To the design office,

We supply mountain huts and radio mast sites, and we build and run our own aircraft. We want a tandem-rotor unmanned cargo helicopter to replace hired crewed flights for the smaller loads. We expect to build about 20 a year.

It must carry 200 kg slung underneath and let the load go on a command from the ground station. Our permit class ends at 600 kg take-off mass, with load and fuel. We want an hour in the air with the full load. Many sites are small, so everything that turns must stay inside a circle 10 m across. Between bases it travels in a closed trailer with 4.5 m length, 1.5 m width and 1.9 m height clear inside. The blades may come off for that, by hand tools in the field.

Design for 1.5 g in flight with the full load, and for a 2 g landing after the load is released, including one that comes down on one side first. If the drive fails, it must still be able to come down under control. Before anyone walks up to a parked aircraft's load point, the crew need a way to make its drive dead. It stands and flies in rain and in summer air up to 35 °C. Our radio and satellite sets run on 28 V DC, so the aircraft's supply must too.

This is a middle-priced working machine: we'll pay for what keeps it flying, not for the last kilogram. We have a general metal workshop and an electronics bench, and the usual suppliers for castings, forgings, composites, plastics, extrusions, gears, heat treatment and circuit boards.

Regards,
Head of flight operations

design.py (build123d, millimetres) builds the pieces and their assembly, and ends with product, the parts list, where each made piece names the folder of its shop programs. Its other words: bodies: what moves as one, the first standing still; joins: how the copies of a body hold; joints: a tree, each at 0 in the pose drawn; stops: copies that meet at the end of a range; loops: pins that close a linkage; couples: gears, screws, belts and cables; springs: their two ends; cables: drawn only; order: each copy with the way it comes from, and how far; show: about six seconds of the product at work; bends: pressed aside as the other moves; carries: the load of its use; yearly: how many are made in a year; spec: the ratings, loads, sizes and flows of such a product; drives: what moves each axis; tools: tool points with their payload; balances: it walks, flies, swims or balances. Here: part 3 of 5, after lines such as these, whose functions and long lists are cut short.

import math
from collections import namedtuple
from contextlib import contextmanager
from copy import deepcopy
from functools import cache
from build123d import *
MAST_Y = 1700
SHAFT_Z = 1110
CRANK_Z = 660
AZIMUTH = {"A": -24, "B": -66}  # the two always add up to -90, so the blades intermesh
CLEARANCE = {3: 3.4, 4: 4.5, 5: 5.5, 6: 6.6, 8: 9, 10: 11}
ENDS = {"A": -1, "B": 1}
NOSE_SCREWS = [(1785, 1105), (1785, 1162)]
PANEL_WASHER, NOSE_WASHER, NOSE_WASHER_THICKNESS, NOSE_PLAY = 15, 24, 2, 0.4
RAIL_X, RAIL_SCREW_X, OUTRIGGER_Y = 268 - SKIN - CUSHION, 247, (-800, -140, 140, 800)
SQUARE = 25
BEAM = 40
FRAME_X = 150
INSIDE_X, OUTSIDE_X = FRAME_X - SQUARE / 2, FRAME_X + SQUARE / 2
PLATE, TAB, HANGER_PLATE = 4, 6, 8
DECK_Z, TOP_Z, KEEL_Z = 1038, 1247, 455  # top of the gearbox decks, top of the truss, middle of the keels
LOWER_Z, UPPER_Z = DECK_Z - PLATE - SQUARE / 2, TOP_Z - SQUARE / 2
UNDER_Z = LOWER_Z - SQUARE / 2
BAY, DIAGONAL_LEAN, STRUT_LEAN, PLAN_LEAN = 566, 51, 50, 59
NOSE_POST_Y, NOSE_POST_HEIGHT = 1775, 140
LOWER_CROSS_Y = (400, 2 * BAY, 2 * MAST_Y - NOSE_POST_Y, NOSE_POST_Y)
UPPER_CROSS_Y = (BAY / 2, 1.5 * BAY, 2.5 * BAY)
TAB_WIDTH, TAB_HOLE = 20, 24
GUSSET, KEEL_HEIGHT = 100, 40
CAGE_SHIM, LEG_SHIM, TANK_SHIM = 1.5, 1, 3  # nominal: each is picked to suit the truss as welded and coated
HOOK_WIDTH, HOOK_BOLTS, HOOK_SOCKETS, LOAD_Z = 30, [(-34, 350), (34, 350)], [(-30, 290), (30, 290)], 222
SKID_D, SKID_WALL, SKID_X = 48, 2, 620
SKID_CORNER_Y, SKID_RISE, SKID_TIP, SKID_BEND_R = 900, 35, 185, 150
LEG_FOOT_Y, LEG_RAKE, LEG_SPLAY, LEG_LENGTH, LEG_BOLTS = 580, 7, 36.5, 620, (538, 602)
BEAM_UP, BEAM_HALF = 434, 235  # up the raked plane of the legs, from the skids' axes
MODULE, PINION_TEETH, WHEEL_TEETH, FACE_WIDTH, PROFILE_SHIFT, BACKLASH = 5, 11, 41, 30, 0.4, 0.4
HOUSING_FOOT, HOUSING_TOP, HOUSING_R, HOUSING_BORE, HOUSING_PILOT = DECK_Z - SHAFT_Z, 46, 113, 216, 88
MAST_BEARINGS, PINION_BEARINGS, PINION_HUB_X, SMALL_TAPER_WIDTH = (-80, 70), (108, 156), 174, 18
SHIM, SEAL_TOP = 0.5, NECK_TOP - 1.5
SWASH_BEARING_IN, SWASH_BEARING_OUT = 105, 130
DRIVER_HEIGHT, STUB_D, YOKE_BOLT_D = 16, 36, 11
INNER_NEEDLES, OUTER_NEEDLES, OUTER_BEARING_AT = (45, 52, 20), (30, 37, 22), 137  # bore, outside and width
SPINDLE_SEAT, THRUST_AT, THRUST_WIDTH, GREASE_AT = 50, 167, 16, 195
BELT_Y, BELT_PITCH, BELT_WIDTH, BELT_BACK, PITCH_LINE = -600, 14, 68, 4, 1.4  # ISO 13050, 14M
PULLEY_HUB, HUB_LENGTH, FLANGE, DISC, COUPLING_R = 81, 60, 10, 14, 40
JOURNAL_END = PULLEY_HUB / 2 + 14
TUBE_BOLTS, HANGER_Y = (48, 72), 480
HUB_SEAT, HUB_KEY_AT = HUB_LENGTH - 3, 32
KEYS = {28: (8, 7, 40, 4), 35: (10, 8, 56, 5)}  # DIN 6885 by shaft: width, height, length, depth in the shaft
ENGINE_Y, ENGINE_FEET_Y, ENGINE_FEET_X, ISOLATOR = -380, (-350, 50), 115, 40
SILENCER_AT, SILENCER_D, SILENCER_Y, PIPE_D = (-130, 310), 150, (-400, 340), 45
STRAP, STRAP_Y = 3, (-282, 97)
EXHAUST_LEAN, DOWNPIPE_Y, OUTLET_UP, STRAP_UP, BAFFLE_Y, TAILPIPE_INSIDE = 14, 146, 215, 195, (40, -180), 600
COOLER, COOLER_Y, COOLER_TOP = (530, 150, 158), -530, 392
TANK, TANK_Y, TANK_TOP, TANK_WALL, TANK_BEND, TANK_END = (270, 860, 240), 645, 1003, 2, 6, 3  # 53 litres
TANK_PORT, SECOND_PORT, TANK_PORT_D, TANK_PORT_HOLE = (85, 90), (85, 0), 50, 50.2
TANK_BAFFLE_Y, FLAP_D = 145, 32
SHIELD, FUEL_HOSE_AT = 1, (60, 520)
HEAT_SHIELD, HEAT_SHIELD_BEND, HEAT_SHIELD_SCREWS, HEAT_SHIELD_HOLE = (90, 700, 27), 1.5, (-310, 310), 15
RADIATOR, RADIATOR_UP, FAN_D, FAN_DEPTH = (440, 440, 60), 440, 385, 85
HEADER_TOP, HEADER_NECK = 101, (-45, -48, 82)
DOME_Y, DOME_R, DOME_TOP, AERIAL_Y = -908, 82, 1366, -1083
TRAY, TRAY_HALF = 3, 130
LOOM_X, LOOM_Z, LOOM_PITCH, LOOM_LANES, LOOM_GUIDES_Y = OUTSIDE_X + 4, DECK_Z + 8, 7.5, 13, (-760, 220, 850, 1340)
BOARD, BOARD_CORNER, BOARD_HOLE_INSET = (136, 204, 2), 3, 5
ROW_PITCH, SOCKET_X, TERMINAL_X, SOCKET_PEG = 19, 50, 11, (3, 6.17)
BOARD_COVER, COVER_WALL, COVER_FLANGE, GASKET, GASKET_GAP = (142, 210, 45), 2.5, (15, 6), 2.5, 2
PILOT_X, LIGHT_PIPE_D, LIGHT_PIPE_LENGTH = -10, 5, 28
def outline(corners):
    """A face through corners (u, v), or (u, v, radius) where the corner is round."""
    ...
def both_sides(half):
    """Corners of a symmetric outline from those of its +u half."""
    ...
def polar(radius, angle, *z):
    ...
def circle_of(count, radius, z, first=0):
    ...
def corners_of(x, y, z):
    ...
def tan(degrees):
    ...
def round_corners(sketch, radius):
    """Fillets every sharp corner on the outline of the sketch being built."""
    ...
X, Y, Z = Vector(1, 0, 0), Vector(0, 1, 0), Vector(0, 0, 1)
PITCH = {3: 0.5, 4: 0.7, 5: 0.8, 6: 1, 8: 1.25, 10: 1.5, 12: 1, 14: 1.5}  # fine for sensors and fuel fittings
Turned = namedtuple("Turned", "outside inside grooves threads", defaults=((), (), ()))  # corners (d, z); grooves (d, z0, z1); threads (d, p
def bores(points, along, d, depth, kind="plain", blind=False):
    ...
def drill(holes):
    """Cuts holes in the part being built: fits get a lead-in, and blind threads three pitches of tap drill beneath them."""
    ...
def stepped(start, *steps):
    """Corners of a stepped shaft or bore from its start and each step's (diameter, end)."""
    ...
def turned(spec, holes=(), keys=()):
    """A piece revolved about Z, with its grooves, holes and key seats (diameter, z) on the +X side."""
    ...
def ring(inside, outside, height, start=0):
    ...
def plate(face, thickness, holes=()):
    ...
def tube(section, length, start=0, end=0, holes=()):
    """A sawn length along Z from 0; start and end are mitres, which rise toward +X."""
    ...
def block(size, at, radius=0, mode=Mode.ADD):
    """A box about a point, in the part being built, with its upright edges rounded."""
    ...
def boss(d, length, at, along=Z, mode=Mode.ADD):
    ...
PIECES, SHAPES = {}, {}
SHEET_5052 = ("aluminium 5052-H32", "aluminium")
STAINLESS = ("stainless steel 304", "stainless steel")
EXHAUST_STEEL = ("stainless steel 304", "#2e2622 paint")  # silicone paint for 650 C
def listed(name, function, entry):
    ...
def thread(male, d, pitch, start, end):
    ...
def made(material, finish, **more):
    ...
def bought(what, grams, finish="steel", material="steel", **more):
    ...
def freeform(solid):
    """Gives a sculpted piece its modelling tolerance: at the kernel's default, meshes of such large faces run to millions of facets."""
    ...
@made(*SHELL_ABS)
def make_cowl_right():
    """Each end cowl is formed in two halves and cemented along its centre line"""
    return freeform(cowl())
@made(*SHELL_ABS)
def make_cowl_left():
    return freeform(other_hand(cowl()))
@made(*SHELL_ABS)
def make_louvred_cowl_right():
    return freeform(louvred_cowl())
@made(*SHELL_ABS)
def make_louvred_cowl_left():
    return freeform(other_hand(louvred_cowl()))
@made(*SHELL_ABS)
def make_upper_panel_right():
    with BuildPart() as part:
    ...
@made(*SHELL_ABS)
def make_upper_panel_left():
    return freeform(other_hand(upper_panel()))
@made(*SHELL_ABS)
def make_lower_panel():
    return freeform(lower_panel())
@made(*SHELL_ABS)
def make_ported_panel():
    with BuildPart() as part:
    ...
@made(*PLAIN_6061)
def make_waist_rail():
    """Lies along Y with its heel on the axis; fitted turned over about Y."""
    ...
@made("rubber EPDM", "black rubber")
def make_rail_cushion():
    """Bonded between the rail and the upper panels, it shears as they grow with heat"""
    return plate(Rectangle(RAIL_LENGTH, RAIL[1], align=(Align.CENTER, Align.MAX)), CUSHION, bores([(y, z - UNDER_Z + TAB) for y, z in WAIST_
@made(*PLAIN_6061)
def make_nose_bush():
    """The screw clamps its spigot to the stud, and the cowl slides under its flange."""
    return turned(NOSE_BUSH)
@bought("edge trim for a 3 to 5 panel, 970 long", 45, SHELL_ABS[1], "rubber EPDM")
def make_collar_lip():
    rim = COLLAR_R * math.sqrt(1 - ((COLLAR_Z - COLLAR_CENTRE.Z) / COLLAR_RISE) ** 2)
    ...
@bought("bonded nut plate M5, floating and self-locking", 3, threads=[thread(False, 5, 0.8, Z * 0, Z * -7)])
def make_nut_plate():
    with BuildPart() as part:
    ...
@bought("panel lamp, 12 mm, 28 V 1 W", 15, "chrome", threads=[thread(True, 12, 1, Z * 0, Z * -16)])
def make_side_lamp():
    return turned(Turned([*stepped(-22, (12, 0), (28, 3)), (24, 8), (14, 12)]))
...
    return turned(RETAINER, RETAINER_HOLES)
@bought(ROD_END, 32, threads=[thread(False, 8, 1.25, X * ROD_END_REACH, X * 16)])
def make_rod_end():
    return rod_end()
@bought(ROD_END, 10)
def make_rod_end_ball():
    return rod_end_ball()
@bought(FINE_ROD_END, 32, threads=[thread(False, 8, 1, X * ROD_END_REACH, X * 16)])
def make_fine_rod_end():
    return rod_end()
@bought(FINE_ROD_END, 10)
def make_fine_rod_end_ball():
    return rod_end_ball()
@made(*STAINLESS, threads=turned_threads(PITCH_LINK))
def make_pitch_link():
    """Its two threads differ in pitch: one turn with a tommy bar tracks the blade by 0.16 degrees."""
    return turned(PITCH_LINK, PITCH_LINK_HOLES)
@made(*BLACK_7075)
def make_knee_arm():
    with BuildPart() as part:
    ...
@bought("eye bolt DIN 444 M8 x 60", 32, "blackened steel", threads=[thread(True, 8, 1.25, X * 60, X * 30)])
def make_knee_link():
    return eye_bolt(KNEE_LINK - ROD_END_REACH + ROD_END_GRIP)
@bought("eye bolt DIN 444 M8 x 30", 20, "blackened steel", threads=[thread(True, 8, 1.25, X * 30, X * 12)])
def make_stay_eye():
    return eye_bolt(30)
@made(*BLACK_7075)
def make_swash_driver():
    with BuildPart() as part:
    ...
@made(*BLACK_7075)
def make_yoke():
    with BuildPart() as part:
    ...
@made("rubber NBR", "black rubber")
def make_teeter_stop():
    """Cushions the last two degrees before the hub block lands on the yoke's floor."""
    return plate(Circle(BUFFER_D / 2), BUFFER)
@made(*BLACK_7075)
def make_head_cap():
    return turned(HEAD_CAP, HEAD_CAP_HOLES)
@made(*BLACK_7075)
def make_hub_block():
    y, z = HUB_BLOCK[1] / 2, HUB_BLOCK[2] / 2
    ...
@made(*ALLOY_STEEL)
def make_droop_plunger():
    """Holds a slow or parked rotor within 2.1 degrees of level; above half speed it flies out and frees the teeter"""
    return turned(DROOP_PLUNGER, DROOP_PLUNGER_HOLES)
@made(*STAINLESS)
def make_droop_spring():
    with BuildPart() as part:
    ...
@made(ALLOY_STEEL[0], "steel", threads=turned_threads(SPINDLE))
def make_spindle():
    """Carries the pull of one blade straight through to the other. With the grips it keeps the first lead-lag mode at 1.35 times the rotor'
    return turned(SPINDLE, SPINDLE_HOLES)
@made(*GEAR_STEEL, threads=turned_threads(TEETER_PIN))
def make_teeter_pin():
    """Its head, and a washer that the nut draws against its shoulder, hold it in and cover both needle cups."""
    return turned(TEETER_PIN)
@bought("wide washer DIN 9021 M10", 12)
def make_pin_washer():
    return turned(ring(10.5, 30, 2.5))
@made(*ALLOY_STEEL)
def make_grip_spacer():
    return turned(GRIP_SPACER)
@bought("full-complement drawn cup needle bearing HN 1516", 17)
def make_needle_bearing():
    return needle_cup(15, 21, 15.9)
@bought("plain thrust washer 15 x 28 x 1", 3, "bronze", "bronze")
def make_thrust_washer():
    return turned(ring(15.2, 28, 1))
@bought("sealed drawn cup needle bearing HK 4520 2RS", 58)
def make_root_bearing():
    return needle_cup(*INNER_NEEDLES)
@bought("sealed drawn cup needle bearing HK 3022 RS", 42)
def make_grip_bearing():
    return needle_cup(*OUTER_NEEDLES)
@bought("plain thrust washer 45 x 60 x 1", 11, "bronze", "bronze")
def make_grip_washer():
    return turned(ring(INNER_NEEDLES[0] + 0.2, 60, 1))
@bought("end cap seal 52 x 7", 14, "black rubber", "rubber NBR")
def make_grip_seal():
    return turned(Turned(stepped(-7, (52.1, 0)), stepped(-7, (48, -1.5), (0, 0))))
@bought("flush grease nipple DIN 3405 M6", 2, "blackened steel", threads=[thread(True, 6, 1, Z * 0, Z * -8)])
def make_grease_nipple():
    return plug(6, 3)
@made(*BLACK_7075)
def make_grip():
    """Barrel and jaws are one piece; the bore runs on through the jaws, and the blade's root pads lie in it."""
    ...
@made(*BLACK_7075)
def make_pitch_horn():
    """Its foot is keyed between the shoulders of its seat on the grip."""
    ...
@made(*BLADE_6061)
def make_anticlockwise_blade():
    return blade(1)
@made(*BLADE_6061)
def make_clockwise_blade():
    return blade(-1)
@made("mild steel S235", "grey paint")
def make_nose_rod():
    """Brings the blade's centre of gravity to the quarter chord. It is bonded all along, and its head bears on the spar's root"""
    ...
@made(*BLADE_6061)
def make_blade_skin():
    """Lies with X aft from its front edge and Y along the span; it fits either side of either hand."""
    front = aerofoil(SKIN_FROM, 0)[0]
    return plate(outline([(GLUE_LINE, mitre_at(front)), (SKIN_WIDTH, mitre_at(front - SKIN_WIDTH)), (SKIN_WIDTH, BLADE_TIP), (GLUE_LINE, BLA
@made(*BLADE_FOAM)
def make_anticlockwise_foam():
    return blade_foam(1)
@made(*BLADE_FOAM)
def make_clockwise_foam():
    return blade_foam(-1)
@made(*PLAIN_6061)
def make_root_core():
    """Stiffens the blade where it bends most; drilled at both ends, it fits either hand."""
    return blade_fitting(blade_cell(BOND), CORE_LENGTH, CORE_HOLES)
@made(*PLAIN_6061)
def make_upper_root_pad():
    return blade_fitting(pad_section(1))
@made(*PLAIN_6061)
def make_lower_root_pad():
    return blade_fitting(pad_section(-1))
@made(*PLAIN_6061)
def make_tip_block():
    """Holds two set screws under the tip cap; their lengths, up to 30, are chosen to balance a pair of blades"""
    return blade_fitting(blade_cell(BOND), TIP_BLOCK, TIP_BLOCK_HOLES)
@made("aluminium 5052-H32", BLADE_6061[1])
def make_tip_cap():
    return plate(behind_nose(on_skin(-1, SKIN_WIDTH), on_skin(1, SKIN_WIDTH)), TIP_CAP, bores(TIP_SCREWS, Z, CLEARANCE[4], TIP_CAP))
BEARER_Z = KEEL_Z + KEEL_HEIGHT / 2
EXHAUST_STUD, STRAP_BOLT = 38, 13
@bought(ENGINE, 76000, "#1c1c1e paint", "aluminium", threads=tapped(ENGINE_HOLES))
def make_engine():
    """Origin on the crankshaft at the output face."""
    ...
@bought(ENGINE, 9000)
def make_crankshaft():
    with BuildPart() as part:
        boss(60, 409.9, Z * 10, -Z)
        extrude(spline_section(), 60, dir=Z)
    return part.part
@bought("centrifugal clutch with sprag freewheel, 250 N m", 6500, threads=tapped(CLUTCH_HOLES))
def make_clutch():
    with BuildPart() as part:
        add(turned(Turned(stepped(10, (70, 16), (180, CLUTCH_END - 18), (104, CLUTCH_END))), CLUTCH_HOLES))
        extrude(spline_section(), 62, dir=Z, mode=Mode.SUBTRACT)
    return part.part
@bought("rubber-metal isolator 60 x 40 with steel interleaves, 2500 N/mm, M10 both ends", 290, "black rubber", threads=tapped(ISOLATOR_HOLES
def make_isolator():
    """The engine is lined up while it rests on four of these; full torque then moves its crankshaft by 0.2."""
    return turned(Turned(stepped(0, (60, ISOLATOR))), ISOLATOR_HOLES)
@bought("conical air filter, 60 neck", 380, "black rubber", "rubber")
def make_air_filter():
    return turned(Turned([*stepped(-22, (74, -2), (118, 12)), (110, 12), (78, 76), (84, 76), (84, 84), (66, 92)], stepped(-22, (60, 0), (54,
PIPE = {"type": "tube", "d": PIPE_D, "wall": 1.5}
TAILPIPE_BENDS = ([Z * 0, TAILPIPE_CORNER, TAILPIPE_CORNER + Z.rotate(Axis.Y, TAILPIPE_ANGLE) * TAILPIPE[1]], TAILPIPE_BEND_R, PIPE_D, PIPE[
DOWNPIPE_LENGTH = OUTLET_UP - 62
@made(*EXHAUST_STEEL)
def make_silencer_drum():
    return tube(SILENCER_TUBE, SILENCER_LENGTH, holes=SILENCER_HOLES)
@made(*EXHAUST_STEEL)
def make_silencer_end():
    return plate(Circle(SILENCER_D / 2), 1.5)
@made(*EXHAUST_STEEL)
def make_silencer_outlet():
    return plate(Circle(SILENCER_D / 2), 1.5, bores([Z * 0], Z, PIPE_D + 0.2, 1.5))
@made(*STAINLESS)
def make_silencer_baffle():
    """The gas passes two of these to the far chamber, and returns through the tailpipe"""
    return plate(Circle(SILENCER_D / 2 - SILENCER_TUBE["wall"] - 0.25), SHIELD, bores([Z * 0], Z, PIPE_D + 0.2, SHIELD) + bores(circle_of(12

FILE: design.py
@made(*EXHAUST_STEEL)
def make_silencer_strap():
    """A band round the drum, with an arm up to the engine that flexes as the drum grows."""
    with BuildSketch() as face:
        Circle(SILENCER_D / 2 + 7)
        add(outline([(0, -26), (STRAP_UP + 11, -23, 8), (STRAP_UP + 11, 23, 8), (0, 26)]))
        round_corners(face, 20)
        Circle(SILENCER_D / 2 + 0.15, mode=Mode.SUBTRACT)
    return plate(face.sketch, STRAP, bores([(STRAP_UP, s * STRAP_BOLT) for s in (-1, 1)], Z, CLEARANCE[8], STRAP))


@made(*EXHAUST_STEEL)
def make_downpipe():
    return tube(PIPE, DOWNPIPE_LENGTH)


@made(*EXHAUST_STEEL)
def make_exhaust_flange():
    return plate(SlotOverall(104, 60, rotation=90), PLATE, bores([Z * 0], Z, PIPE_D + 0.2, PLATE) + bores([Y * EXHAUST_STUD, Y * -EXHAUST_STUD], Z, CLEARANCE[8], PLATE))


@made(*EXHAUST_STEEL)
def make_tailpipe():
    return bent_tube(*TAILPIPE_BENDS)


@made(*EXHAUST_STEEL)
def make_heat_shield():
    """Keeps the silencer's heat off the rim of the shell"""
    width, length, height = HEAT_SHIELD
    with BuildPart() as part:
        with BuildSketch(Plane.XZ):
            add(outline([(-width, 0), (0, 0, HEAT_SHIELD_BEND + SHIELD), (0, height), (-SHIELD, height), (-SHIELD, SHIELD, HEAT_SHIELD_BEND), (-width, SHIELD)]))
        extrude(amount=length / 2, both=True)
        drill(bores([(0, y, HEAT_SHIELD_HOLE) for y in HEAT_SHIELD_SCREWS], -X, CLEARANCE[6], SHIELD))
    return part.part


def sink_fan(d, depth, mouth):
    """An axial fan in a well of the part being built; mouth is the plane of the well's rim."""
    add(mouth * Solid.make_cylinder(d / 2, depth, Plane.XY.offset(-depth)), mode=Mode.SUBTRACT)
    add(mouth * Solid.make_cylinder(0.18 * d, depth, Plane.XY.offset(-depth)))
    with Locations(*[mouth.location * Rot(Z=360 * k / 7) * Pos(0.31 * d, 0, -depth / 2) * Rot(X=30) for k in range(7)]):
        Box(0.33 * d, 0.14 * d, 2)


def tab_at(root, out, face):
    """A tab welded on at root, pointing out, with its lower face toward the piece that it carries."""
    return Plane(root, x_dir=out, z_dir=-Vector(face)).location


COOLER_TABS = [place for s in (-1, 1) for place in (tab_at((s * FRAME_X, -470, KEEL_Z - KEEL_HEIGHT / 2), -Z, X * s),
                                                    Rot(Z=180) * LEG_PLANE * tab_at((s * FRAME_X, 0, BEAM_UP - BEAM / 2), -Z, X * s))]
COOLER_ORIGIN = Vector(0, COOLER_Y, COOLER_TOP)


@bought("oil cooler 530 x 158, 11 kW, with three fans 28 V 60 W each", 5100, "black paint", "aluminium")
def make_oil_cooler():
    width, depth, height = COOLER
    with BuildPart() as part:
        for side in (-1, 1):
            block((70, depth, height), (side * (width / 2 - 35), 0, -height / 2))
        fillet(part.edges(), 22)
        block((width - 80, depth - 16, height - 12), Z * -height / 2)
        with Locations(*[(0, 8 - depth / 2, z) for z in range(18 - height, -12, 15)]):
            Box(width - 150, 6, 7, mode=Mode.SUBTRACT)  # air passages
        for x in (-129, 0, 129):
            sink_fan(120, 60, Plane((x, depth / 2 - 8, -height / 2), z_dir=Y))
        for tab in COOLER_TABS:
            eye, out = (tab * Pos(TAB_HOLE)).position - COOLER_ORIGIN, -tab.z_axis.direction
            block((4, 22, 50), eye + out * 2 - Z * 15)
            drill(bores([eye], out, CLEARANCE[6], 4))
    return part.part


RADIATOR_EARS = corners_of(FRAME_X + 5 + TAB_HOLE, RADIATOR[1] / 2 + 16, 0)


@bought("radiator 440 x 440 x 60, 38 kW, with shrouded brushless fan 385, 28 V 600 W", 7400, "black paint", "aluminium")
def make_radiator():
    """The fan blows 0.95 m3/s from the louvres through the whole core. With the oil cooler that sheds 49 kW, where a loaded hover makes 42."""
    width, length, depth = RADIATOR
    with BuildPart() as part:
        block(RADIATOR, Z * -depth / 2, 8)
        with GridLocations(20, 0, 18, 1):
            Box(10, length - 30, 8, mode=Mode.SUBTRACT)
        with BuildSketch(Plane.XY.offset(-depth)):
            RectangleRounded(width - 6, length - 6, 60)
        extrude(amount=-FAN_DEPTH, taper=13)  # shroud
        sink_fan(FAN_D, FAN_DEPTH, Plane(Z * -(depth + FAN_DEPTH), z_dir=-Z))
        for x, y, _ in RADIATOR_EARS:
            block((26, 40, 4), (x, y - math.copysign(8, y), -2), 5)
        drill(bores(RADIATOR_EARS, -Z, CLEARANCE[6], 4))
    return part.part


HEADER_FEET = corners_of(110, CAGE_PLATE_Y, 0)


@bought("coolant header tank, 3 litres", 800, "#14161e plastic", "PA6", threads=[thread(True, 40, 3, HEADER_NECK, Vector(HEADER_NECK) + Z * 12)])
def make_header_tank():
    with BuildPart() as part:
        block((290, 170, 68), Z * (HEADER_TOP - 34))
        fillet(part.edges(), 30)
        block((150, 110, 40), Z * 20, 20)
        block((250, 124, 5), Z * 2.5, 10)
        block((84, 124, 40), Vector(HEADER_NECK) + (0, -20, 19), 30, Mode.SUBTRACT)
        boss(40, 14, Vector(HEADER_NECK) - Z * 2)
        drill(bores(HEADER_FEET, Z, CLEARANCE[6], 5))
    return freeform(part.part)


@bought("pressure cap 1.2 bar", 80, "chrome", threads=[thread(False, 40, 3, Z * 0, Z * 12)])
def make_pressure_cap():
    return turned(Turned([(64, 0), (64, 12), (50, 19)], stepped(0, (40, 12), (0, 19))))


@made(*SHEET_5052)
def make_tank_half():
    """A channel along Y; its ports are filler and drain in one half, outlet and level sender in the other."""
    width, length, height = TANK
    with BuildPart() as part:
        with BuildSketch(Plane.XZ):
            RectangleRounded(width, height, TANK_BEND + TANK_WALL)
            offset(amount=-TANK_WALL, mode=Mode.SUBTRACT)
        extrude(amount=length / 2, both=True)
        split(bisect_by=Plane.YZ)
        drill(bores([(*TANK_PORT, height / 2)], -Z, TANK_PORT_HOLE, TANK_WALL) + bores([(*SECOND_PORT, -height / 2)], Z, TANK_PORT_HOLE, TANK_WALL))
    return part.part


TANK_Z = TANK_TOP - TANK[2] / 2


@made(*SHEET_5052)
def make_tank_end():
    half, low, eye = TANK[0] / 2, TANK[2] / 2, (INSIDE_X - TAB_HOLE, LOWER_Z - TANK_Z, 0)
    return plate(outline(both_sides([(half, -low, 8), (half, eye[1] + 14, 5), (eye[0] - 20, eye[1] + 14, 5), (eye[0] - 50, low + 2, 10)])), TANK_END,
                 bores(both_sides([eye]), Z, CLEARANCE[6], TANK_END))


FLAP_AT = (0, TANK_WALL + 22 - TANK[2] / 2)


@made(*SHEET_5052)
def make_tank_baffle():
    """Two of these wall off the bay over the outlet: fuel runs in through a flap valve and can't run back. The top hole lets air and the filling pass."""
    return plate(RectangleRounded(TANK[0] - 2 * TANK_WALL - 0.2, TANK[2] - 2 * TANK_WALL - 0.2, TANK_BEND), TANK_WALL, bores([FLAP_AT, -Vector(FLAP_AT)], Z, FLAP_D, TANK_WALL))


@bought("flap check valve for a 32 hole", 12, "black rubber", "rubber FKM")
def make_flap_valve():
    return turned(Turned(stepped(-2, (FLAP_D + 3, 0), (FLAP_D, TANK_WALL), (FLAP_D + 8, 8)), stepped(-2, (FLAP_D - 6, 6), (0, 8))))


@bought("capacitive fuel level sender, 220 probe, M14 x 1.5, 5 V", 160, "aluminium", "aluminium", threads=[thread(True, 14, PITCH[14], Z * 0, Z * -14)])
def make_level_sender():
    return turned(Turned(stepped(-248, (11, -14), (14, 0), (34, 22))))


@bought("fuel drain valve M14 x 1.5 with captive seal", 25, "brass", "brass", threads=[thread(True, 14, PITCH[14], Z * 0, Z * -8)])
def make_drain_valve():
    return plug(14, 10)


FIRE_SHIELD_Y = TANK_Y - TANK[1] / 2 - TANK_END - TAB


@made(*STAINLESS)
def make_fire_shield():
    """Stands between the turbocharger and the tank; its Y is the height above the ground"""
    screws = both_sides([(INSIDE_X - TAB_HOLE, z) for z in (KEEL_Z, LOWER_Z)])
    return plate(outline(both_sides([(TANK[0] / 2, KEEL_Z - 14, 5), (TANK[0] / 2, LOWER_Z + 14, 5)])), SHIELD,
                 bores(screws, Z, CLEARANCE[6], SHIELD) + bores([FUEL_HOSE_AT], Z, 18, SHIELD))


@bought("grommet for 12 hose in an 18 hole", 2, "black rubber", "rubber FKM")
def make_grommet():
    return grommet(12, 18, SHIELD)


FILLER_TUBE, FILLER_LENGTH, FILLER_HOSE = {"type": "tube", "d": TANK_PORT_D, "wall": 2}, 34, 250
TANK_DROP = 32  # it slides in this much lower, under the cross tubes
SUMP = Turned(stepped(-TANK_WALL, (TANK_PORT_D, 0), (60, 4), (28, 16)))
SUMP_HOLES = bores([Z * 16], -Z, 14, 16 + TANK_WALL, "tapped")


@made("aluminium 6061-T6", "aluminium")
def make_filler_neck():
    return tube(FILLER_TUBE, FILLER_LENGTH)


@made("aluminium 6061-T6", "aluminium")
def make_sump():
    return turned(SUMP, SUMP_HOLES)


def hose_clip(d):
    with BuildPart() as part:
        add(turned(ring(d - 0.2, d + 1.4, 9, -4.5)))
        block((8, 22, 10), X * (d / 2 + 4.3), 2)
    return part.part


@bought("worm-drive hose clip DIN 3017, 50 to 70", 22, "stainless steel", "stainless steel")
def make_hose_clip():
    return hose_clip(TANK_PORT_D + 9)


@bought("worm-drive hose clip DIN 3017, 60 to 80", 25, "stainless steel", "stainless steel")
def make_filter_clip():
    return hose_clip(74)


@bought("fuel filler hose 50 x 250 NBR", 250, "black rubber", "rubber NBR")
def make_filler_hose():
    return turned(ring(TANK_PORT_D, TANK_PORT_D + 9, FILLER_HOSE))


@bought("vented fuel cap with 50 hose spigot", 90, "black plastic", "PA6")
def make_fuel_cap():
    return turned(Turned(stepped(-18, (TANK_PORT_D, 0), (62, 14))))


@bought("twin fuel pump with filter, regulator and shut-off valve, 28 V 60 W each", 1400, "aluminium", "aluminium", threads=[thread(True, 14, PITCH[14], Z * 0, Z * -14)])
def make_fuel_pump():
    return turned(Turned(stepped(-14, (14, 0), (26, 14), (76, 84), (20, 94)), stepped(-14, (8, 10), (0, 94))))


TRAY_SCREW_X = INSIDE_X - TAB_HOLE
TOP_TRAY, SHELF, POWER_TRAY, COOLER_TRAY = (0, 500), (-985, 330), (-1345, 380), (1345, 360)  # middle and length along Y
COMPUTER, COMPUTER_AT = (170, 200, 52), (0, -95)
COMPUTER_PORTS = [(x, z) for z in (16, 38) for x in (-52, -26, 0, 26, 52)]  # on each end
RADIO, RADIO_AT = (100, 130, 40), (-16, 155)
BATTERY, BATTERY_AT, BATTERY_POLES = (80, 180, 130), (-86, 0), {"starter": -60, "plus": 0, "minus": 60}
OIL_UNIT, OIL_UNIT_AT = (80, 180, 130), (86, 0)
OIL_UNIT_PORTS = {"suction": ((-16, -90, 42), -Y), "pressure": ((0, -65, 130), Z), "power": ((18, 90, 60), Y), "signal": ((18, 90, 100), Y)}
MASTER, MASTER_AT = (30, 50, 56), (60, -40)
STOP_AT, RECEIVER_AT, CABLE_SLOT_Y, STANDOFF = (75, 145), (75, 208), 48, 12
# The board's sockets stand in two rows, with its screw terminals between them.
SOCKET_ROWS = {-SOCKET_X: ("servo A2", "servo A1", "servo B3", "gearbox B", "lamp -", "lamp +", "hook", "servo B2", "servo B1", "servo A3"),
               SOCKET_X: ("computer 1", "engine", "pump 1", "pump 2", "stop", "radiator fan", "oil fans", "computer 2", "gearbox A")}


def row_y(row):
    return (row - 4.5) * ROW_PITCH


SOCKETS = {name: (x, row_y(row)) for x, names in SOCKET_ROWS.items() for row, name in enumerate(names)}
TERMINALS = {f"{source} {pole}": (side * TERMINAL_X, row_y(row)) for source, row in (("battery", 6), ("generator", 8)) for pole, side in (("+", 1), ("-", -1))}
COVER_GROMMETS = [*((at, 7) for at in SOCKETS.values()), *((at, 10) for at in TERMINALS.values())]  # place, and the cable's size
PILOT_AT = (PILOT_X, row_y(0))


def unit_feet(size, at=(0, 0)):
    return [(at[0] + x, at[1] + y, 0) for x, y, _ in corners_of(size[0] / 2 - 18, size[1] / 2 + 8, 0)]


def boxed_unit(size, sockets):
    """A sealed case on a flange, with keyed round sockets (place, direction)."""
    with BuildPart() as part:
        block(size, Z * size[2] / 2, 8)
        block((size[0], size[1] + 30, 4), Z * 2, 6)
        for at, along in sockets:
            boss(16, 12, at, along)
        drill(bores(unit_feet(size), Z, CLEARANCE[5], 4))
    return part.part


@bought("flight computer with three inertial units, two supply inputs, a serial port for each servo and CAN, 28 V 25 W", 2200, "#18181a anodised aluminium", "aluminium")
def make_flight_computer():
    return boxed_unit(COMPUTER, [((x, side * COMPUTER[1] / 2, z), Y * side) for x, z in COMPUTER_PORTS for side in (-1, 1)])


@bought("900 MHz data link, 28 V 15 W", 600, "#18181a anodised aluminium", "aluminium")
def make_radio():
    return boxed_unit(RADIO, [((-RADIO_AT[0], -RADIO[1] / 2, 16), -Y), ((-RADIO[0] / 2, 0, 20), -X)])


@bought("LiFePO4 battery 25.6 V 15 Ah with protection, thermistor and a charge limit of 15 A", 3900, "black plastic", "ABS")
def make_battery():
    return boxed_unit(BATTERY, [((0, y, BATTERY[2]), Z) for y in BATTERY_POLES.values()])


@bought("gearbox oil unit: pump 3 l/min, filter, cooler 22 W/K with fan, temperature and pressure sender, 28 V 70 W", 1700, "black paint", "aluminium")
def make_oil_unit():
    """Sheds the 1 kW that a gearbox loses, with the oil 45 K above the air."""
    with BuildPart() as part:
        add(boxed_unit(OIL_UNIT, OIL_UNIT_PORTS.values()))
        sink_fan(112, 30, Plane((-OIL_UNIT[0] / 2, 20, 68), z_dir=-X))
        with Locations(*[(OIL_UNIT[0] / 2, 20, z) for z in range(20, 125, 12)]):
            Box(8, 112, 6, mode=Mode.SUBTRACT)  # air passages
    return part.part


def tray(length, holes):
    return plate(RectangleRounded(2 * TRAY_HALF, length, 10), TRAY, bores(corners_of(TRAY_SCREW_X, length / 2 - 60, 0), Z, CLEARANCE[6], TRAY) + holes)


DOME_AT, AERIAL_AT = Vector(0, DOME_Y - SHELF[0]), Vector(0, AERIAL_Y - SHELF[0])
DOME_SCREWS = corners_of(*polar(DOME_R + 8, 25), 0)
BOARD_HOLES = [(x, y, 0) for x in (BOARD_HOLE_INSET - BOARD[0] / 2, BOARD[0] / 2 - BOARD_HOLE_INSET) for y in (BOARD_HOLE_INSET - BOARD[1] / 2, 0, BOARD[1] / 2 - BOARD_HOLE_INSET)]
CABLE_WAYS = both_sides([(39, CABLE_SLOT_Y)])
TOP_TRAY_HOLES = bores(unit_feet(COMPUTER, COMPUTER_AT) + unit_feet(RADIO, RADIO_AT), Z, CLEARANCE[5], TRAY) + bores([STOP_AT, RECEIVER_AT], Z, 22.4, TRAY) + bores(CABLE_WAYS, Z, 50, TRAY)
SHELF_HOLES = bores([DOME_AT + p for p in DOME_SCREWS], Z, CLEARANCE[5], TRAY) + bores([DOME_AT, AERIAL_AT], Z, CLEARANCE[10], TRAY) + bores([MASTER_AT], Z, 12.4, TRAY)
UNDER_TRAY = Plane((0, 0, 0), x_dir=Y, z_dir=-Z)  # the board and its cover hang face down, across the tray
COVER_SCREWS = ([(x * (BOARD_COVER[0] / 2 + 9), y * BOARD_COVER[1] * 0.4, 0) for x in (-1, 1) for y in (-1, 0, 1)]
                + corners_of(BOARD_COVER[0] / 4, BOARD_COVER[1] / 2 + 9, 0))
POWER_TRAY_HOLES = (bores(unit_feet(BATTERY, BATTERY_AT) + unit_feet(OIL_UNIT, OIL_UNIT_AT), Z, CLEARANCE[5], TRAY)
                    + bores(map(UNDER_TRAY.from_local_coords, BOARD_HOLES), Z, 4.2, TRAY) + bores(map(UNDER_TRAY.from_local_coords, COVER_SCREWS), Z, 7.1, TRAY))


@made(*SHEET_5052)
def make_top_tray():
    return tray(TOP_TRAY[1], TOP_TRAY_HOLES)


@made(*SHEET_5052)
def make_aerial_shelf():
    return tray(SHELF[1], SHELF_HOLES)


@made(*SHEET_5052)
def make_power_tray():
    return tray(POWER_TRAY[1], POWER_TRAY_HOLES)


@made(*SHEET_5052)
def make_cooler_tray():
    return tray(COOLER_TRAY[1], bores(unit_feet(OIL_UNIT, OIL_UNIT_AT), Z, CLEARANCE[5], TRAY) + bores([(-25, -80), (-25, 80)], Z, 125, TRAY))

def cover_plan(grow):
    return RectangleRounded(BOARD_COVER[0] + 2 * grow, BOARD_COVER[1] + 2 * grow, 4 + grow, mode=Mode.PRIVATE)


@made("PA12", "black plastic")
def make_board_cover():
    """A tub under the board: rain runs off the tray above it, and every cable leaves downward through a grommet."""
    depth, (width, thickness) = BOARD_COVER[2], COVER_FLANGE
    inside, outside, flange = (cover_plan(grow) for grow in (0, COVER_WALL, width))
    with BuildPart() as part:
        extrude(outside, depth + COVER_WALL)
        fillet(part.edges().group_by(Axis.Z)[-1], 3)
        extrude(flange, thickness)
        extrude(inside, depth, mode=Mode.SUBTRACT)
        drill(bores(COVER_SCREWS, Z, CLEARANCE[4], thickness) + bores(COVER_SCREWS, Z, 7.7, 3, blind=True) + bores([(*PILOT_AT, depth)], Z, LIGHT_PIPE_D, COVER_WALL)
              + [h for at, cable in COVER_GROMMETS for h in bores([(*at, depth)], Z, cable + 6, COVER_WALL)])
    return part.part


@bought("flanged light pipe 5 x 28", 1, "clear", "PC")
def make_light_pipe():
    """Shows the board's pilot lamp through the cover, in which adhesive sealant holds it."""
    return turned(Turned(stepped(-LIGHT_PIPE_LENGTH, (LIGHT_PIPE_D - 0.3, 0), (LIGHT_PIPE_D + 3, 1.5))))


@made("rubber EPDM", "black rubber")
def make_cover_gasket():
    """The stand-offs on which the cover seats let it be squeezed by a fifth."""
    return plate(cover_plan(COVER_FLANGE[0]) - cover_plan(0), GASKET, bores(COVER_SCREWS, Z, 7.4, GASKET))


def grommet(cable, hole, wall):
    return turned(Turned(stepped(-2, (hole + 3, 0), (hole, wall), (hole + 3, wall + 2)), stepped(-2, (cable + 0.2, wall + 2))))


def cable_grommet(cable, hole, wall):
    return standard(f"Grommet {cable}", f"sealing grommet, {cable} bore for a {hole} hole", lambda: grommet(cable, hole, wall), finish="black rubber", material="rubber EPDM", grams=round(hole / 8))


@made("FR4", "green plastic")
def make_distribution_board():
    pegs = [(x + math.copysign(SOCKET_PEG[0], x), y + side * SOCKET_PEG[1]) for x, y in SOCKETS.values() for side in (-1, 1)]
    return plate(RectangleRounded(*BOARD[:2], BOARD_CORNER), BOARD[2], bores(BOARD_HOLES, Z, 3.2, BOARD[2]) + bores(pegs, Z, 3, BOARD[2]))


@bought("ring nut M22 x 1", 3, "black plastic", "PA6", threads=[thread(False, 22, 1, Z * 0, Z * 7)])
def make_ring_nut():
    return turned(ring(22, 30, 7))


@bought("latching stop button, 22 mm, 28 V 16 A", 45, "red plastic", "PA6", threads=[thread(True, 22, 1, Z * 0, Z * -38)])
def make_stop_button():
    return turned(Turned([*stepped(-38, (22, 0), (30, 12), (40, 20)), (30, 25)]))


@bought("two-way coded radio stop, 2.4 GHz, 50 m, with handset, latching contact and read-back inputs, 28 V 3 W, M22 neck", 150, "black plastic", "PA6",
        threads=[thread(True, 22, 1, Z * 0, Z * -24)])
def make_stop_receiver():
    """Its handset stays with the crew, outside the rotors' reach."""
    return turned(Turned([*stepped(-24, (22, 0), (56, 20)), (48, 25)]))


@bought("push-pull circuit breaker and master switch, 28 V 125 A, M12 bushing", 130, "black plastic", "PA6", threads=[thread(True, 12, 1, Z * 0, Z * 12)])
def make_master_switch():
    with BuildPart() as part:
        block(MASTER, Z * -MASTER[2] / 2, 2)
        add(turned(Turned(stepped(0, (12, 12), (8, 18), (10.5, 24)))))
    return part.part


@made("acetal (POM)", "black plastic")
def make_loom_guide():
    """Lies on its tab with X upward; the cables pass through the slot side by side."""
    span, first, out = LOOM_PITCH * (LOOM_LANES - 1), LOOM_Z - (DECK_Z - PLATE), FRAME_X - LOOM_X
    with BuildSketch() as face:
        add(outline([(1, 9, 3), (first + span + 12, 0, 6), (first + span + 12, out - 13, 8), (1, out - 13, 8)]))
        with Locations((first + span / 2, out)):
            SlotCenterToCenter(span, 12, mode=Mode.SUBTRACT)
            Rectangle(10, 20, align=(Align.CENTER, Align.MAX), mode=Mode.SUBTRACT)  # a cable goes in here with its plugs on
    return plate(face.sketch, 4, bores([X * TAB_HOLE], Z, CLEARANCE[6], 4))


@bought("clear radome 164", 140, "clear", "PC")
def make_radome():
    skirt = DOME_TOP - DOME_R - TOP_Z - TRAY
    with BuildPart() as part:
        with BuildSketch(Plane.XZ):
            for radius, mode in ((DOME_R, Mode.ADD), (DOME_R - 2, Mode.SUBTRACT)):
                SlotCenterToCenter(2 * skirt, 2 * radius, rotation=90, mode=mode)
            with Locations((DOME_R + 7, 2)):
                Rectangle(16, 4)
            Rectangle(200, 200, align=Align.MIN, mode=Mode.INTERSECT)
        revolve(axis=Axis.Z)
        drill(bores(DOME_SCREWS, Z, CLEARANCE[5], 4))
    return freeform(part.part)


@bought("satellite antenna, M10 stud", 380, "white plastic", "ASA", threads=[thread(True, 10, 1.5, Z * 0, Z * -18)])
def make_satellite_antenna():
    return turned(Turned([*stepped(-18, (10, 0), (40, 40), (116, 56)), (96, 72), (50, 82)]))


@bought("900 MHz whip aerial, M10 stud", 70, "black plastic", "ASA", threads=[thread(True, 10, 1.5, Z * 0, Z * -18)])
def make_aerial():
    return turned(Turned([*stepped(-18, (10, 0), (22, 20)), (8, 40), (6, 150)]))


# ================================================================ standard parts
CAP_HEAD = {3: (5.5, 2.5), 4: (7, 3), 5: (8.5, 4), 6: (10, 5), 8: (13, 6), 10: (16, 8)}  # ISO 4762: head, key
ACROSS_FLATS = {5: 8, 6: 10, 8: 13, 10: 16, 12: 18, 14: 21, 20: 30}
HEX_HEAD = {6: 4, 8: 5.3}  # ISO 4017
LOCK_NUT = {5: (4.7, 6.2), 6: (5.2, 7), 8: (6.8, 9.2), 10: (8.4, 11.4), 14: (12.8, 17)}  # ISO 7040: hexagon, overall


def standard(name, designation, function, **more):
    if name not in PIECES:
        listed(name, function, {"bought": designation, **more})
    return name


def socket_screw(corners, key):
    top = corners[-1][1]
    with BuildPart() as part:
        add(turned(Turned(corners)))
        with BuildSketch(Plane.XY.offset(top)):
            RegularPolygon(key / 2, 6, major_radius=False)
        extrude(amount=-0.65 * key, mode=Mode.SUBTRACT)
    return part.part


def hexagon(d, height, below=(), above=(), bore=0):
    flats = ACROSS_FLATS[d] - 0.01
    corners = [*below, (flats, 0), (1.16 * flats, 0.062 * flats), (1.16 * flats, height - 0.062 * flats), (flats, height), *above]
    with BuildPart() as part:
        add(turned(Turned(corners, stepped(0, (bore, corners[-1][1])) if bore else ())))
        with BuildSketch():
            RegularPolygon(ACROSS_FLATS[d] / 2, 6, major_radius=False)
        extrude(amount=100, both=True, mode=Mode.INTERSECT)
    return part.part


def cap_screw(d, length):
    return standard(f"Screw M{d}x{length}", f"ISO4762 M{d}x{length}", lambda: socket_screw(stepped(-length, (d, 0), (CAP_HEAD[d][0], d)), CAP_HEAD[d][1]))


def hex_bolt(d, length):
    return standard(f"Bolt M{d}x{length}", f"ISO4017 M{d}x{length}", lambda: hexagon(d, HEX_HEAD[d], below=stepped(-length, (d, 0))), finish="blackened steel")


def parallel_key(shaft):
    width, height, length, _ = KEYS[shaft]
    return standard(f"Key {width}x{height}", f"parallel key DIN 6885 A {width} x {height} x {length}", lambda: plate(SlotOverall(length, width), height),
                    material="steel", grams=round(width * height * length * 0.0075))


def shim(bore, outside):
    return standard(f"Shim {bore}x{outside}", f"shim washer DIN 988 {bore} x {outside} x {SHIM}", lambda: turned(ring(bore + 0.1, outside - 0.15, SHIM)), material="steel",
                    grams=round((outside ** 2 - bore ** 2) * SHIM * 0.0059, 1))


def set_screw(d, length):
    return standard(f"Set screw M{d}x{length}", f"ISO4026 M{d}x{length}", lambda: socket_screw(stepped(-length, (d, 0)), d / 2))


def lock_nut(d):
    (height, overall), flats = LOCK_NUT[d], ACROSS_FLATS[d]
    return standard(f"Lock nut M{d}", f"ISO7040 M{d}", lambda: hexagon(d, height, above=[(0.94 * flats, height), (0.8 * flats, overall)], bore=d), finish="blackened steel")


def washer(d, bore, outside, thickness):
    return standard(f"Washer M{d}", f"ISO7089 M{d}", lambda: plate(Circle(outside / 2), thickness, bores([Z * 0], Z, bore, thickness)))


def o_ring(bore):
    return standard(f"O-ring {bore}x2", f"ORING {bore}x2", lambda: Solid.make_torus(bore / 2 + 1, 1), material="rubber FKM")


def bearing(name, designation, bore, outside, width, between, grams=None):
    """Lists the two rings of a rolling bearing, which stand on z = 0."""
    for part, inner, outer, share in (("inner", bore, between, 0.4), ("outer", between + 0.5, outside, 0.6)):
        standard(f"{name} {part}", designation, lambda a=inner, b=outer: turned(ring(a, b, width)), **({"grams": grams * share, "material": "steel"} if grams else {}))
    return name


PANEL_SCREW = standard("Panel screw", "button head screw M5 x 16 with captive nylon-faced washer 15",
                       lambda: socket_screw([*stepped(-16, (5, 0), (PANEL_WASHER, 1.2), (9.5, 1.6)), (8.6, 2.3), (6.6, 3.3), (3.8, 3.95)], 3),
                       finish="blackened steel", material="steel", grams=4.5, threads=[thread(True, 5, 0.8, Z * 0, Z * -16)])
TIP_SCREW = standard("Tip screw", "ISO7380 M4x12", lambda: socket_screw([*stepped(-12, (4, 0), (7.6, 0.33)), (6.9, 0.9), (5.3, 1.7), (3.1, 2.2)], 2.5))
JAM_NUT = standard("Jam nut M8", "ISO4035 M8", lambda: hexagon(8, 4, bore=8))
FINE_JAM_NUT = standard("Jam nut M8x1", "ISO4035 M8x1", lambda: hexagon(8, 4, bore=8))
PANEL_NUT = standard("Panel nut", "ISO4035 M12x1", lambda: hexagon(12, 6, bore=12))
PUSH_ROD = standard("Push rod", "ROD M8x60", lambda: turned(Turned(stepped(-60, (8, 0)))))
KNEE_PIN = standard("Knee pin", "ISO2338 8x20", lambda: turned(Turned(stepped(0, (8, 20)))))
BOARD_POST = standard("Stand-off", f"STANDOFF M3x{STANDOFF}", lambda: turned(ring(3, 4.2, STANDOFF)))
COVER_POST = standard("Cover stand-off", "STANDOFF M4x8", lambda: turned(ring(4, 7.1, 8)))
PLAIN_NUT = standard("Nut M10", "ISO4032 M10", lambda: hexagon(10, 8.4, bore=10))
SMALL_TAPER = bearing("Taper bearing 35", "tapered roller bearing 32007", 35, 62, SMALL_TAPER_WIDTH, 47, 220)
LARGE_TAPER = bearing("Taper bearing 45", "tapered roller bearing 32009", 45, 75, 20, 59, 340)
PULLEY_BEARING = bearing("Pulley bearing", "ball bearing 6007 2RS", 35, 62, 14, 44, 160)
SWASH_BEARING = bearing("Swash bearing", "ball bearing 61821 2RS", SWASH_BEARING_IN, SWASH_BEARING_OUT, 13, 115, 320)
IDLER_BEARING = bearing("Idler bearing", "BEARING 6003", 17, 35, 10, 22.8)
THRUST_BEARING = "cylindrical roller thrust bearing 81206"


@bought(THRUST_BEARING, 80)
def make_thrust_bearing_outer():
    return turned(ring(32, 52, THRUST_WIDTH - 4.3))


@bought(THRUST_BEARING, 45)
def make_thrust_bearing_inner():
    return turned(ring(OUTER_NEEDLES[0], 51.6, 4.25, THRUST_WIDTH - 4.25))


@bought("close-tolerance hexagon bolt M14 x 85, 10.9, shank ground for 65", 125, "blackened steel", threads=[thread(True, 14, 2, Z * -85, Z * -65)])
def make_blade_bolt():
    return hexagon(14, 8.8, below=stepped(-85, (14, 0)))


@bought("hexagon fitted bolt DIN 609 M10 x 70, 10.9", 60, "blackened steel", threads=[thread(True, 10, 1.5, Z * -70, Z * -50.5)])
def make_yoke_bolt():
    return hexagon(10, 6.4, below=stepped(-70, (10, -50.5), (YOKE_BOLT_D, 0)))


@bought("all-metal self-locking thin nut M20 x 1.5", 35, "zinc steel", threads=[thread(False, 20, 1.5, Z * 0, Z * 10)])
def make_shaft_nut():
    return hexagon(20, 10, bore=20)


@bought("all-metal self-locking nut ISO 10513 M20 x 1.5, class 10", 70, "zinc steel", threads=[thread(False, 20, 1.5, Z * 0, Z * 20)])
def make_spindle_nut():
    return hexagon(20, 20, bore=20)


# ================================================================ putting it together: each copy is listed once, in the order of assembly
# Every thread without a lock nut or jam nut is set with thread locker, which isn't listed as a join
PLACES, BODIES, JOINS, JOINTS, LOOPS, STOPS, COUPLES, SPRINGS, BENDS, DRIVES = {}, {"airframe": []}, [], [], [], [], [], [], [], []
BENCHES = [[]]  # the order itself, and above it the groups being built aside
FLIP = Rot(X=180)


def toward(place, way):
    return (place * Pos(way)).position - place.position


def point(place, *at):
    return (place * Pos(*at)).position


def frame(origin, x, z):
    return Plane(origin, x_dir=x, z_dir=z).location


def mouth_of(hole):
    return Plane(hole.at, z_dir=-hole.along).location


def copy(name, place, body):
    PLACES.setdefault(name, []).append(place)
    BODIES.setdefault(body, []).append(f"{name}-{len(PLACES[name])}")
    return BODIES[body][-1]


def step(copies, way):
    """way: the move that takes them out again, or a list of such moves."""
    how = {"path": [tuple(move) for move in way]} if isinstance(way, list) else {"from": tuple(way.normalized()), "travel": way.length}
    BENCHES[-1].append({"put": copies, **(how if BENCHES[-1] else {})})


def put(name, place, way=60, body="airframe", **joins):
    """One copy; a number for way is a distance along its own Z. joins: kind=the copy or copies that it is joined to."""
    new = copy(name, place, body)
    step([new], way if isinstance(way, (Vector, list)) else toward(place, Z * way))
    JOINS.extend([new, other, kind] for kind, others in joins.items() for other in ([others] if isinstance(others, str) else others))
    return new


def put_all(name, place, points, travel=40, body="airframe"):
    step([copy(name, place * Pos(*at), body) for at in points], travel if isinstance(travel, list) else toward(place, Z * travel))


def put_bearing(name, place, travel, outer_body, inner_body, outer_seat=None, inner_seat=None):
    rings = [copy(f"{name} outer", place, outer_body), copy(f"{name} inner", place, inner_body)]
    step(rings, toward(place, Z * travel))
    JOINS.extend([one, seat, "press"] for one, seat in zip(rings, (outer_seat, inner_seat)) if seat)
    return rings


@contextmanager
def group(name, way):
    BENCHES.append([])
    yield
    steps = BENCHES.pop()
    BENCHES[-1].append({"group": name, "steps": steps})
    step([f"@{name}"], way)


def joint(name, kind, on, moves, at, axis, **more):
    JOINTS.append({"name": name, "type": kind, "on": on, "moves": moves, "at": tuple(at), "axis": tuple(axis), **more})


def weld_tab(place, to):
    return put("Tab", place, toward(place, X * 20), weld=to)


STRUT_FOOT = Vector(0, POST_FOOT.Y + SQUARE / 2, UNDER_Z - STRUT_RUN / tan(STRUT_LEAN))
RADIATOR_PLACE = Rot(Z=180) * Pos(STRUT_FOOT) * Rot(X=90 - STRUT_LEAN) * Pos(0, RADIATOR_UP, -SQUARE / 2 - TAB)

TURN = {1: Rot(Z=0), -1: Rot(Z=180)}  # from the +X side or the +Y end to the other
GEARBOX = {end: Pos(0, side * MAST_Y, SHAFT_Z) * Rot(Z=-90 * side) for end, side in ENDS.items()}
SHAFT_ANGLE = (AZIMUTH["A"] - 90 + WHEEL_PHASE) * WHEEL_TEETH / PINION_TEETH
LOOM_TABS = {s: [tab_at((s * FRAME_X, y, DECK_Z - PLATE), Z, Y * s) for y in LOOM_GUIDES_Y] for s in TURN}
HEAT_SHIELD_TABS = [tab_at((-FRAME_X, y, KEEL_Z - KEEL_HEIGHT / 2), -Z, -X) for y in HEAT_SHIELD_SCREWS]
TANK_TABS = {(s, way): tab_at((s * INSIDE_X, TANK_Y + way * (TANK[1] / 2 + TANK_END) + TANK_SHIM * (way > 0), LOWER_Z), X * -s, Y * -way) for s in TURN for way in TURN}
KEY_SIDE = (-Z).rotate(Axis.Y, SHAFT_ANGLE)


def weld_truss():
    lengthwise = lambda name, x, z: frame((x, -CUTS[name][1] / 2, z), Z, Y)
    crosswise = lambda y, z: frame((-INSIDE_X, y, z), Y, X)

    def plan_brace(y, z, longerons):
        put("Plan brace", Pos(INSIDE_X, y - INSIDE_X * tan(PLAN_LEAN), z) * Rot(Z=-PLAN_LEAN) * frame((0, 0, 0), Y, -X), Z * 60, weld=longerons.values())

    first = put("Cross tube", crosswise(LOWER_CROSS_Y[0], LOWER_Z))
    lower = {s: put("Lower longeron", lengthwise("Lower longeron", s * FRAME_X, LOWER_Z), X * s * 60, weld=first) for s in TURN}
    for y in [s * y for s in TURN for y in LOWER_CROSS_Y][1:]:
        put("Cross tube", crosswise(y, LOWER_Z), Z * 60, weld=lower.values())
    for y in (-100, 700):
        plan_brace(y, LOWER_Z, lower)
    put("Hanger plate", Pos(0, HANGER_Y, DECK_Z - PLATE), weld=lower.values())
    decks = {ENDS[end]: put("Deck", place * Pos(Z=HOUSING_FOOT - PLATE), weld=lower.values()) for end, place in GEARBOX.items()}
    upper, node_gap = {}, (BAY / 2 - WEB * tan(DIAGONAL_LEAN)) / 2
    for s in TURN:
        web = []
        for node, way in [(node, way) for node in range(-3, 4) for way in TURN if node * way < 3]:
            on_deck = abs(node) == 3
            place = Pos(s * FRAME_X, node * BAY + way * node_gap, DECK_Z if on_deck else DECK_Z - PLATE) * TURN[way] * Rot(X=-DIAGONAL_LEAN) * Rot(Z=90)
            web.append(put("End diagonal" if on_deck else "Diagonal", place, weld=decks[-way] if on_deck else lower[s]))
        upper[s] = put("Upper longeron", lengthwise("Upper longeron", s * FRAME_X, UPPER_Z), Z * 60, weld=web)
    for y in [s * y for s in TURN for y in UPPER_CROSS_Y]:
        put("Cross tube", crosswise(y, UPPER_Z), Z * 60, weld=upper.values())
    for y in (-2 * BAY - 15, BAY, 2 * BAY + 15):
        plan_brace(y, UPPER_Z, upper)

    posts, beams, keels, struts = {}, {}, {}, {}
    for end in TURN:
        for s in TURN:
            corner = Pos(s * FRAME_X) * TURN[end]
            posts[s, end] = put("Post", corner * Pos(0, POST_FOOT.Y, POST_FOOT.Z) * Rot(Z=90), -60, weld=lower[s])
            struts[s, end] = put("Strut", corner * Pos(STRUT_FOOT) * Rot(X=-STRUT_LEAN) * Rot(Z=90), X * s * 60, weld=[posts[s, end], lower[s]])
            nose = put("Nose post", corner * Pos(0, NOSE_POST_Y, DECK_Z), weld=decks[end])
            for name, at in zip(("Lower nose stud", "Upper nose stud"), NOSE_SCREWS):
                stud = Plane(nose_stud(at)[0])
                seat = frame(*[(s * v.X, end * v.Y, v.Z) for v in (stud.origin, stud.x_dir, stud.z_dir)])
                put("Stud disc", seat * FLIP, 30, weld=put(name, seat, -30, weld=nose))
        beams[end] = put("Cross beam", TURN[end] * LEG_PLANE * frame((-BEAM_HALF, 0, BEAM_UP), Y, X), Z * -60, weld=[posts[s, end] for s in TURN])
        for s in TURN:
            for y in (BEAM / 2 + PLATE, -BEAM / 2):
                put("Leg bracket", TURN[end] * LEG_PLANE * TURN[s] * frame(Y * y, X, -Y), -2 * y, weld=beams[end])
    for s in TURN:
        keels[s] = put("Keel", lengthwise("Keel", s * FRAME_X, KEEL_Z), Z * -80, weld=beams.values())
        for end in TURN:
            inner = Vector(s * FRAME_X, end * (POST_FOOT.Y - SQUARE / 2))
            across = Vector(s * INSIDE_X, end * POST_FOOT.Y, POST_FOOT.Z + PLATE / 2 * tan(LEG_RAKE))
            for at, u, v, other in ((inner + Z * BEARER_Z, Y * -end, Z, keels[s]), (inner + Z * UNDER_Z, Y * -end, -Z, lower[s]), (across, X * -s, Z, beams[end])):
                put("Gusset", frame(at, u, u.cross(v)) * Pos(Z=-PLATE / 2), (u + v) * 30, weld=[posts[s, end], other])
        put("Cage cheek", TURN[s] * frame((INSIDE_X - PLATE, s * BELT_Y, SHAFT_Z), Y, X), -60, weld=[lower[s], upper[s]])
        for y in OUTRIGGER_Y:
            put("Outrigger", TURN[s] * Pos(FRAME_X, y, UNDER_Z - TAB), -30, weld=lower[s])
        for way in TURN:
            for (middle, length), z, face, to in ((TOP_TRAY, TOP_Z, Z, upper), (SHELF, TOP_Z, Z, upper), *((low, UNDER_Z + TRAY, -Z, lower) for low in (POWER_TRAY, COOLER_TRAY))):
                weld_tab(tab_at((s * INSIDE_X, middle + way * (length / 2 - 60), z), X * -s, face), to[s])
            weld_tab(TANK_TABS[s, way], lower[s])
        weld_tab(tab_at((s * INSIDE_X, FIRE_SHIELD_Y, KEEL_Z), X * -s, -Y), keels[s])
        for place in LOOM_TABS[s]:
            weld_tab(place, lower[s])
    beam = put("Hook beam", frame((-INSIDE_X, 0, KEEL_Z), Z, X), Z * -80, weld=keels.values())
    for turn in TURN.values():
        put("Cargo lug", turn * frame(X * HOOK_WIDTH / 2, Y, X), Z * -60, weld=beam)
    for place in HEAT_SHIELD_TABS:
        weld_tab(place, keels[-1])
    for y in ENGINE_FEET_Y:
        put("Engine bearer", Pos(0, y, BEARER_Z), weld=keels.values())
    for x, y, _ in RADIATOR_EARS:
        s = round(x / abs(x))
        weld_tab(RADIATOR_PLACE * tab_at((x - s * TAB_HOLE, y, 0), X * s, -Z), struts[-s, -1])
    for place, to in zip(COOLER_TABS, (keels[-1], beams[-1], keels[1], beams[-1])):
        weld_tab(place, to)


def fit_skids():
    for s, turn in TURN.items():
        legs = {"Leg right": turn * LEG_PLANE * on_leg(0), "Leg left": turn * TURN[-1] * LEG_PLANE * Pos(-SKID_X) * Rot(Y=LEG_SPLAY)}
        with group(f"skid gear {s:+}", X * s * 300):
            skid = put("Skid", turn * Pos(SKID_X, 0, SKID_D / 2))
            for name, place in legs.items():
                twist = 2 * math.degrees(math.atan(skid_notch(1).along.X / skid_notch(1).along.Y)) * (name == "Leg left")
                put("Leg socket", place * Rot(Z=twist), LEG_LENGTH + 20, weld=[skid, put(name, place, weld=skid)])
            for end in TURN.values():
                put("Skid plug", Pos(s * SKID_X, 0, SKID_D / 2) * end * Pos(SKID_END) * Rot(X=SKID_RISE - 90), press=skid)
        for place in legs.values():
            for side in TURN:
                put("Leg shim", place * frame(Y * side * (BEAM / 2 - LEG_SHIM), Z, Y * side), X * s * 150)
            put_all(cap_screw(10, 60), place * frame(Y * (BEAM / 2 + PLATE), Z, Y), [(at,) for at in LEG_BOLTS], 70)
            put_all(lock_nut(10), place * frame(Y * -(BEAM / 2 + PLATE), Z, -Y), [(at,) for at in LEG_BOLTS])


def fit_hook():
    near, far = (turn * frame(X * (HOOK_WIDTH / 2 + PLATE), Y, X) for turn in TURN.values())
    put("Cargo hook", Pos(), -80)
    put_all(cap_screw(10, 60), near, HOOK_BOLTS, 70)
    put_all(PLAIN_NUT, far, HOOK_BOLTS)
    put("Hook shield", far * Pos(Z=8.4), 40)
    put_all(lock_nut(10), far * Pos(Z=8.4 + SHIELD), HOOK_BOLTS)


def fit_tank():
    middle, port, second_port = Pos(0, TANK_Y, TANK_Z), Pos(*TANK_PORT, TANK[2] / 2), Pos(*SECOND_PORT, -TANK[2] / 2) * FLIP
    wall = frame(Y * FIRE_SHIELD_Y, X, -Y)
    shield = put("Fire shield", wall, Z * -700)
    put_all(cap_screw(6, 8), wall * Pos(Z=SHIELD), both_sides([(TRAY_SCREW_X, KEEL_Z)]), 20)
    put("Grommet", wall * Pos(*FUEL_HOSE_AT), 20, snap=shield)
    with group("tank", [Z * -TANK_DROP, Y * 1800]):
        halves = [put("Tank half", middle)]
        baffles = []
        for turn in TURN.values():
            inward = middle * turn * frame(Y * TANK_BAFFLE_Y, X, -Y)
            baffles.append(put("Tank baffle", inward, X * -200, weld=halves))
            put("Flap valve", inward * Pos(*FLAP_AT), 20, snap=baffles[-1])
        halves.append(put("Tank half", middle * Rot(Y=180), X * -200, weld=halves + baffles))
        for turn in TURN.values():
            put("Tank end", middle * turn * frame(Y * -TANK[1] / 2, X, -Y), weld=halves)
        for half, place in ((1, Rot(Y=180) * port), (1, Rot(Y=180) * second_port), (0, second_port)):
            put("Sump", middle * place, weld=halves[half])
        neck = put("Filler neck", middle * port * Pos(Z=-TANK_WALL), weld=halves[0])
    for s in TURN:
        put("Tank shim", TANK_TABS[s, 1] * Pos(Z=-TANK_SHIM), Z * 40)
    for turn, length in zip(TURN.values(), (12, 20)):
        put_all(hex_bolt(6, length), middle * turn * frame((0, TANK[1] / 2, LOWER_Z - TANK_Z), X, -Y), both_sides([(TRAY_SCREW_X,)]), 25)
    put_all(lock_nut(6), wall * Pos(Z=SHIELD), both_sides([(TRAY_SCREW_X, LOWER_Z)]), 20)
    hose = put("Filler hose", middle * port * Pos(Z=6), 300, press=neck)  # rubber necks are drawn as stretched on
    for z in (20, FILLER_HOSE - 4):
        put("Hose clip", middle * port * Pos(Z=z) * Rot(Z=90), 300, clamp=hose)
    put("Fuel cap", middle * port * Pos(Z=6 + FILLER_HOSE), press=hose)
    put("Fuel pump", middle * Rot(Y=180) * port * Pos(Z=16))
    put("Level sender", middle * Rot(Y=180) * second_port * Pos(Z=16), 650)
    put("Drain valve", middle * second_port * Pos(Z=16))


def put_key(shaft, seat, body):
    d, z = seat
    put(parallel_key(d), shaft * frame((d / 2 - KEYS[d][3], 0, z), Z, X), 20, body)


def fit_shaft_nut(hub, body):
    put(washer(20, 21, 37, 3), hub * Pos(Z=HUB_SEAT), 30, body)
    put("Shaft nut", hub * Pos(Z=HUB_LENGTH), 30, body)


def fit_hub(hub, body, disc="Disc pack", **joins):
    put_key(hub, (28, HUB_KEY_AT), body)
    put("Coupling hub", hub, 100, body, **joins)
    fit_shaft_nut(hub, body)
    put(disc, hub * Pos(Z=HUB_LENGTH), 30, body)
    put_all(cap_screw(8, 25), hub, circle_of(3, COUPLING_R, HUB_LENGTH + DISC), 30, body)


def close_coupling(hub, body, *way_on):
    for at in circle_of(3, COUPLING_R, -HUB_LENGTH, 60):
        put(cap_screw(8, 25), hub * FLIP * Pos(at), [toward(hub, Z * -36), toward(hub * FLIP, Vector(at[:2])), *way_on], body)


UPPER_HUBS = {end: frame((0, BELT_Y + side * JOURNAL_END, SHAFT_Z), KEY_SIDE, Y * side) for end, side in ENDS.items()}
PINIONS = {end: frame((0, side * MAST_Y, SHAFT_Z), KEY_SIDE, Y * -side) for end, side in ENDS.items()}
LOWER_SHAFT = frame((0, BELT_Y, CRANK_Z), X, Y)
